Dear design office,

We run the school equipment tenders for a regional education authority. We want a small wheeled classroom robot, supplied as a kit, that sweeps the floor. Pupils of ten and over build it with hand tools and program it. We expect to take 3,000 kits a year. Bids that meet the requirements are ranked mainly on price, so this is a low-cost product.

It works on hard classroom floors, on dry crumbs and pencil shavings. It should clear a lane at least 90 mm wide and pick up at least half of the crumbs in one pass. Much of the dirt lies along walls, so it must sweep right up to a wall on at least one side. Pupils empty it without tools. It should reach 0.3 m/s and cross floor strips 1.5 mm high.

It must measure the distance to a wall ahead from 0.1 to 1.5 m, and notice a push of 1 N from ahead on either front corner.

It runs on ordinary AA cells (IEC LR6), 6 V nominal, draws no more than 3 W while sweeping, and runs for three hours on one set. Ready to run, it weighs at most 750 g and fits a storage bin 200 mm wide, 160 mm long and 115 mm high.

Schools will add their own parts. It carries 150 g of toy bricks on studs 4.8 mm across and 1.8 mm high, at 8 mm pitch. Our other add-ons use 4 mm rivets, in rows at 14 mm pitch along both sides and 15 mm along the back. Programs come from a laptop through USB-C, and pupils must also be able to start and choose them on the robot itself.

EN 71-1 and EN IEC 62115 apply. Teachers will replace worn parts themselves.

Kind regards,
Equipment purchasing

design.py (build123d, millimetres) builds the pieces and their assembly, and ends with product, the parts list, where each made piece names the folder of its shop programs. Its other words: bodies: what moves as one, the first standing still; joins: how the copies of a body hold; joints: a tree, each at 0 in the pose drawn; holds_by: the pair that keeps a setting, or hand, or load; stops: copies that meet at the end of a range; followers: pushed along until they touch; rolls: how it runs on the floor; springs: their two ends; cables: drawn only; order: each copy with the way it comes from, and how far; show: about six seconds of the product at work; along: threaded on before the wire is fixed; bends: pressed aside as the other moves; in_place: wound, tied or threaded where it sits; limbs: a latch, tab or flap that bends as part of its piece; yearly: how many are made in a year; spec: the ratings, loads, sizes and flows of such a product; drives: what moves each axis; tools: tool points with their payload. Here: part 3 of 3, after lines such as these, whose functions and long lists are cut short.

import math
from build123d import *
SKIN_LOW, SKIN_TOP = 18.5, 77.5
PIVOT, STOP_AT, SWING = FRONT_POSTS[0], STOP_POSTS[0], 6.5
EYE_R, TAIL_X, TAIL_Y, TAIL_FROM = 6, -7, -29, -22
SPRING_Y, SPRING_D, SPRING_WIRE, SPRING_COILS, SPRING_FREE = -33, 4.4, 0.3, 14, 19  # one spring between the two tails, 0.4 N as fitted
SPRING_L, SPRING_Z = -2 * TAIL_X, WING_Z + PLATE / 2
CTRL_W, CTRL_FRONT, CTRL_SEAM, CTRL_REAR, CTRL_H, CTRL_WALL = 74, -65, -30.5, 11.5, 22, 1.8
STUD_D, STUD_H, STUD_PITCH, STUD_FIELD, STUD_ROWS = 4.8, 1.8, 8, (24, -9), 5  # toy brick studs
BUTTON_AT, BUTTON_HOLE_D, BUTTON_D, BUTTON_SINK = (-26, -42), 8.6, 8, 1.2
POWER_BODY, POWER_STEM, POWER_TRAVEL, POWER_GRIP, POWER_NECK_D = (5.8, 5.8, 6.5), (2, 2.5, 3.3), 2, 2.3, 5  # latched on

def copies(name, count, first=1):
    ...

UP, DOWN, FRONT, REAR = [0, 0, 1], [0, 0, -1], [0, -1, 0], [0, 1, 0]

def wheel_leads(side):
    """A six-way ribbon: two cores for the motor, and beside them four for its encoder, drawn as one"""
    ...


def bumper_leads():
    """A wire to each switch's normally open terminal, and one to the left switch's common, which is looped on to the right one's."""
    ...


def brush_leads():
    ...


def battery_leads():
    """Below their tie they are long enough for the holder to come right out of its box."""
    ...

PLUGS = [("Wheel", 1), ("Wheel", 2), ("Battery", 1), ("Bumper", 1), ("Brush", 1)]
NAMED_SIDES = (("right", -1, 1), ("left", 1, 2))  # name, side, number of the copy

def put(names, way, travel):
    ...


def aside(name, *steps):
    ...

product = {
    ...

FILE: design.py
    "springs": [{"copy": "Bumper spring-1", "from": ["right bumper", [TAIL_X, SPRING_Y, SPRING_Z]], "to": ["left bumper", [-TAIL_X, SPRING_Y, SPRING_Z]]}],
    "bends": [["Brush star-1", "Pan lip-1"], ["Brush star-1", "Dust pan-1"]],
    "rolls": {"along": FRONT, "wheels": [["right wheel", "Tyre-1"], ["left wheel", "Tyre-2"], ["front caster", "Caster ball-1"]]},
    # The drivers' current limits set the peak torques. The wheels' speed is held by their encoders, and rises by 0.9 m/s2 at most, so that the nose stays down.
    "drives": [
        *[{"joint": f"{name} wheel", "by": [f"Wheel motor-{n}", f"Wheel motor shaft-{n}"], "rated": 0.035, "peak": 0.14, "speed": 720} for name, _, n in NAMED_SIDES],
        {"joint": "brush", "by": ["Brush motor-1", "Brush motor shaft-1"], "rated": 0.035, "peak": 0.07, "speed": 720},
    ],
    "tools": [{"on": "Controller cover-1", "at": [STUD_FIELD[0], STUD_FIELD[1], SKIN_TOP + CTRL_H + STUD_H], "payload_kg": 0.15}],
    # Rails. Battery: four AA cells, 4.8 to 6 V, 2.1 A at most, fused in the holder, by its leads to J1; then a second fuse, a series MOSFET that
    # blocks reversed cells, and the high-side switch that the power button works; the button cuts every drive.
    # Logic: 3.3 V, 80 mA, from the regulator, which the battery rail or USB feeds through a diode each.
    # Wheel motors: a DRV8411 bridge each, which chops at 0.8 A, by two cores of a 26 AWG ribbon from J2 and J3; these two are wired alike.
    # Wheel encoders: 3.3 V, ground and two channels to timer inputs, by the ribbon's other four cores.
    # Brush motor: a DRV8411 bridge that chops at 0.43 A, 1 W stalled, and whose shunt tells the controller of a jam, by two 26 AWG wires from J4.
    # Bumper switches: pulled-up inputs, by three wires from J5.
    # Transducers: on the sonar board, which takes 3.3 V, ground, burst and echo through the link header at J7.
    # USB: on its own board with its ESD diodes, through the header at J9.
    "cables": [*battery_leads(), *wheel_leads(-1), *wheel_leads(1), *brush_leads(), *bumper_leads()],
    # The leads are drawn up through shelf and top plate as these go on; their plugs go in last, from behind.
    "order": [
        put(["Base plate-1"], UP, 10),
        put(["Caster spacer-1"], DOWN, 15),
        put(["Caster-1", "Caster ball-1"], DOWN, 20),
        put(copies("Front caster screw", 2), DOWN, 25),
        put(copies("Caster nut", 2), UP, 10),
        put(["Wheel motor-1", "Wheel motor shaft-1"], UP, 30),
        put(["Wheel motor-2", "Wheel motor shaft-2"], UP, 30),
        put(["Brush motor-1", "Brush motor shaft-1"], UP, 40),
        put([*copies("Motor clamp", 2), "Motor cap-1"], UP, 40),
        aside("battery box", put(["Battery box-1"], UP, 10), put(copies("Boss insert", 2), DOWN, 10)),
        put(["@battery box"], UP, 40),
        put(copies("Clamp screw", 8), DOWN, 25),
        put(copies("Long post", 6), UP, 40),
        put(copies("Post screw", 6), DOWN, 25),
        put(["Skin-1"], UP, 70),
        put(copies("Skin screw", 2), UP, 35),
        aside("shelf",
              put(["Shelf-1"], UP, 10),
              put(["Bumper switch-1", "Switch lever-1"], UP, 10),
              put(["Bumper switch-2", "Switch lever-2"], UP, 10),
              put(copies("Switch screw", 4), UP, 15),
              put(copies("Switch nut", 4), DOWN, 10),
              put(copies("Short post", 2, 3), UP, 15),
              put(copies("Post nut", 2), DOWN, 10),
              {"put": copies("Cable tie", 2), "in_place": "tied"}),
        put(["@shelf"], UP, 30),
        put(copies("Short post", 2), UP, 30),
        *[{"put": [f"Bumper wing-{n}"], "path": [[side * 5, -5, 0], [side * 62, 0, 0]]} for _, side, n in NAMED_SIDES],
        put(copies("Bumper pin", 4), UP, 30),
        put(["Bumper spring-1"], UP, 20),
        put(["Top plate-1"], UP, 10),
        put(copies("Post screw", 4, 7), UP, 15),
        aside("sonar", put(["Sonar board-1"], UP, 10), put(copies("Transducer", 2), FRONT, 10), put(["Link header-1"], REAR, 10)),
        aside("head",
              put(["Controller shell-1"], UP, 10),
              put(copies("Eye ring", 2), REAR, 45),
              put(["@sonar"], REAR, 45),
              put(copies("Sonar screw", 2), REAR, 40)),
        aside("usb", put(["USB board-1"], UP, 10), put(["USB socket-1", "USB header-1"], FRONT, 10)),
        aside("main board",
              put(["Main board-1"], UP, 10),
              put(["Link socket-1", "Expansion header-1", *[f"{kind} socket-{n}" for kind, n in PLUGS]], UP, 15),
              put(["Power switch-1", "Power plunger-1"], UP, 15),
              put(["@usb"], UP, 15)),
        aside("controller",
              put(["Controller base-1"], UP, 10),
              put(copies("Boss insert", 2, 5), DOWN, 10),
              put(["@main board"], UP, 20),
              put(["@head"], FRONT, 40),
              put(["Key mat-1", "Power cap-1"], UP, 20),
              put(["Controller cover-1"], UP, 25),
              put(copies("Controller screw", 4), DOWN, 20)),
        put(["@controller"], UP, 20),
        put(copies("Mount screw", 2), DOWN, 70),
        put([f"{kind} plug-{n}" for kind, n in PLUGS], REAR, 8),
        aside("brush", put(["Brush hub-1"], UP, 10), put(["Brush star-1"], DOWN, 10), put(copies("Brush screw", 2), DOWN, 20)),
        put(["@brush"], DOWN, 25),
        aside("pan", put(["Dust pan-1"], UP, 10), put(["Pan lip-1"], UP, 20)),
        put(["@pan"], DOWN, 30),
        *[step for name, side, n in NAMED_SIDES for step in (
            aside(f"{name} wheel", put([f"Wheel hub-{n}"], UP, 10), put([f"Tyre-{n}"], [side, 0, 0], 20)),
            put([f"@{name} wheel"], [side, 0, 0], 30))],
        aside("battery", put(["Cell holder-1"], UP, 10), put(copies("Cell", 2), DOWN, 20), put(copies("Cell", 2, 3), UP, 20)),
        put(["@battery"], DOWN, 60),
        aside("door",
              put(["Battery door-1"], UP, 10),
              put(copies("Boss insert", 2, 3), DOWN, 10),
              put(["Caster-2", "Caster ball-2"], DOWN, 20),
              put(copies("Rear caster screw", 2), DOWN, 25),
              put(copies("Door screw", 2), DOWN, 15),
              put(copies("Door clip", 2), REAR, 10)),
        put(["@door"], DOWN, 30),
    ],
    "show": [
        {"move": {"power button": POWER_TRAVEL - BUTTON_SINK}, "seconds": 0.2},
        {"move": {"power button": 0}, "seconds": 0.2},
        {"move": {"roll": 300, "brush": 1080}, "seconds": 2.4, "steady": True},
        {"move": {"right bumper": SWING, "left bumper": SWING, "brush": 1260}, "seconds": 0.4},
        {"move": {"roll": 180, "right bumper": 0, "left bumper": 0, "brush": 1800}, "seconds": 1.2},
        {"move": {"roll": 400, "brush": 2520}, "seconds": 1.6, "steady": True},
    ],
    "spec": {"size": [175, 141, 101], "grams": 630, "volts": 6, "watts": 3, "run_hours": 3, "use": "toy"},
}
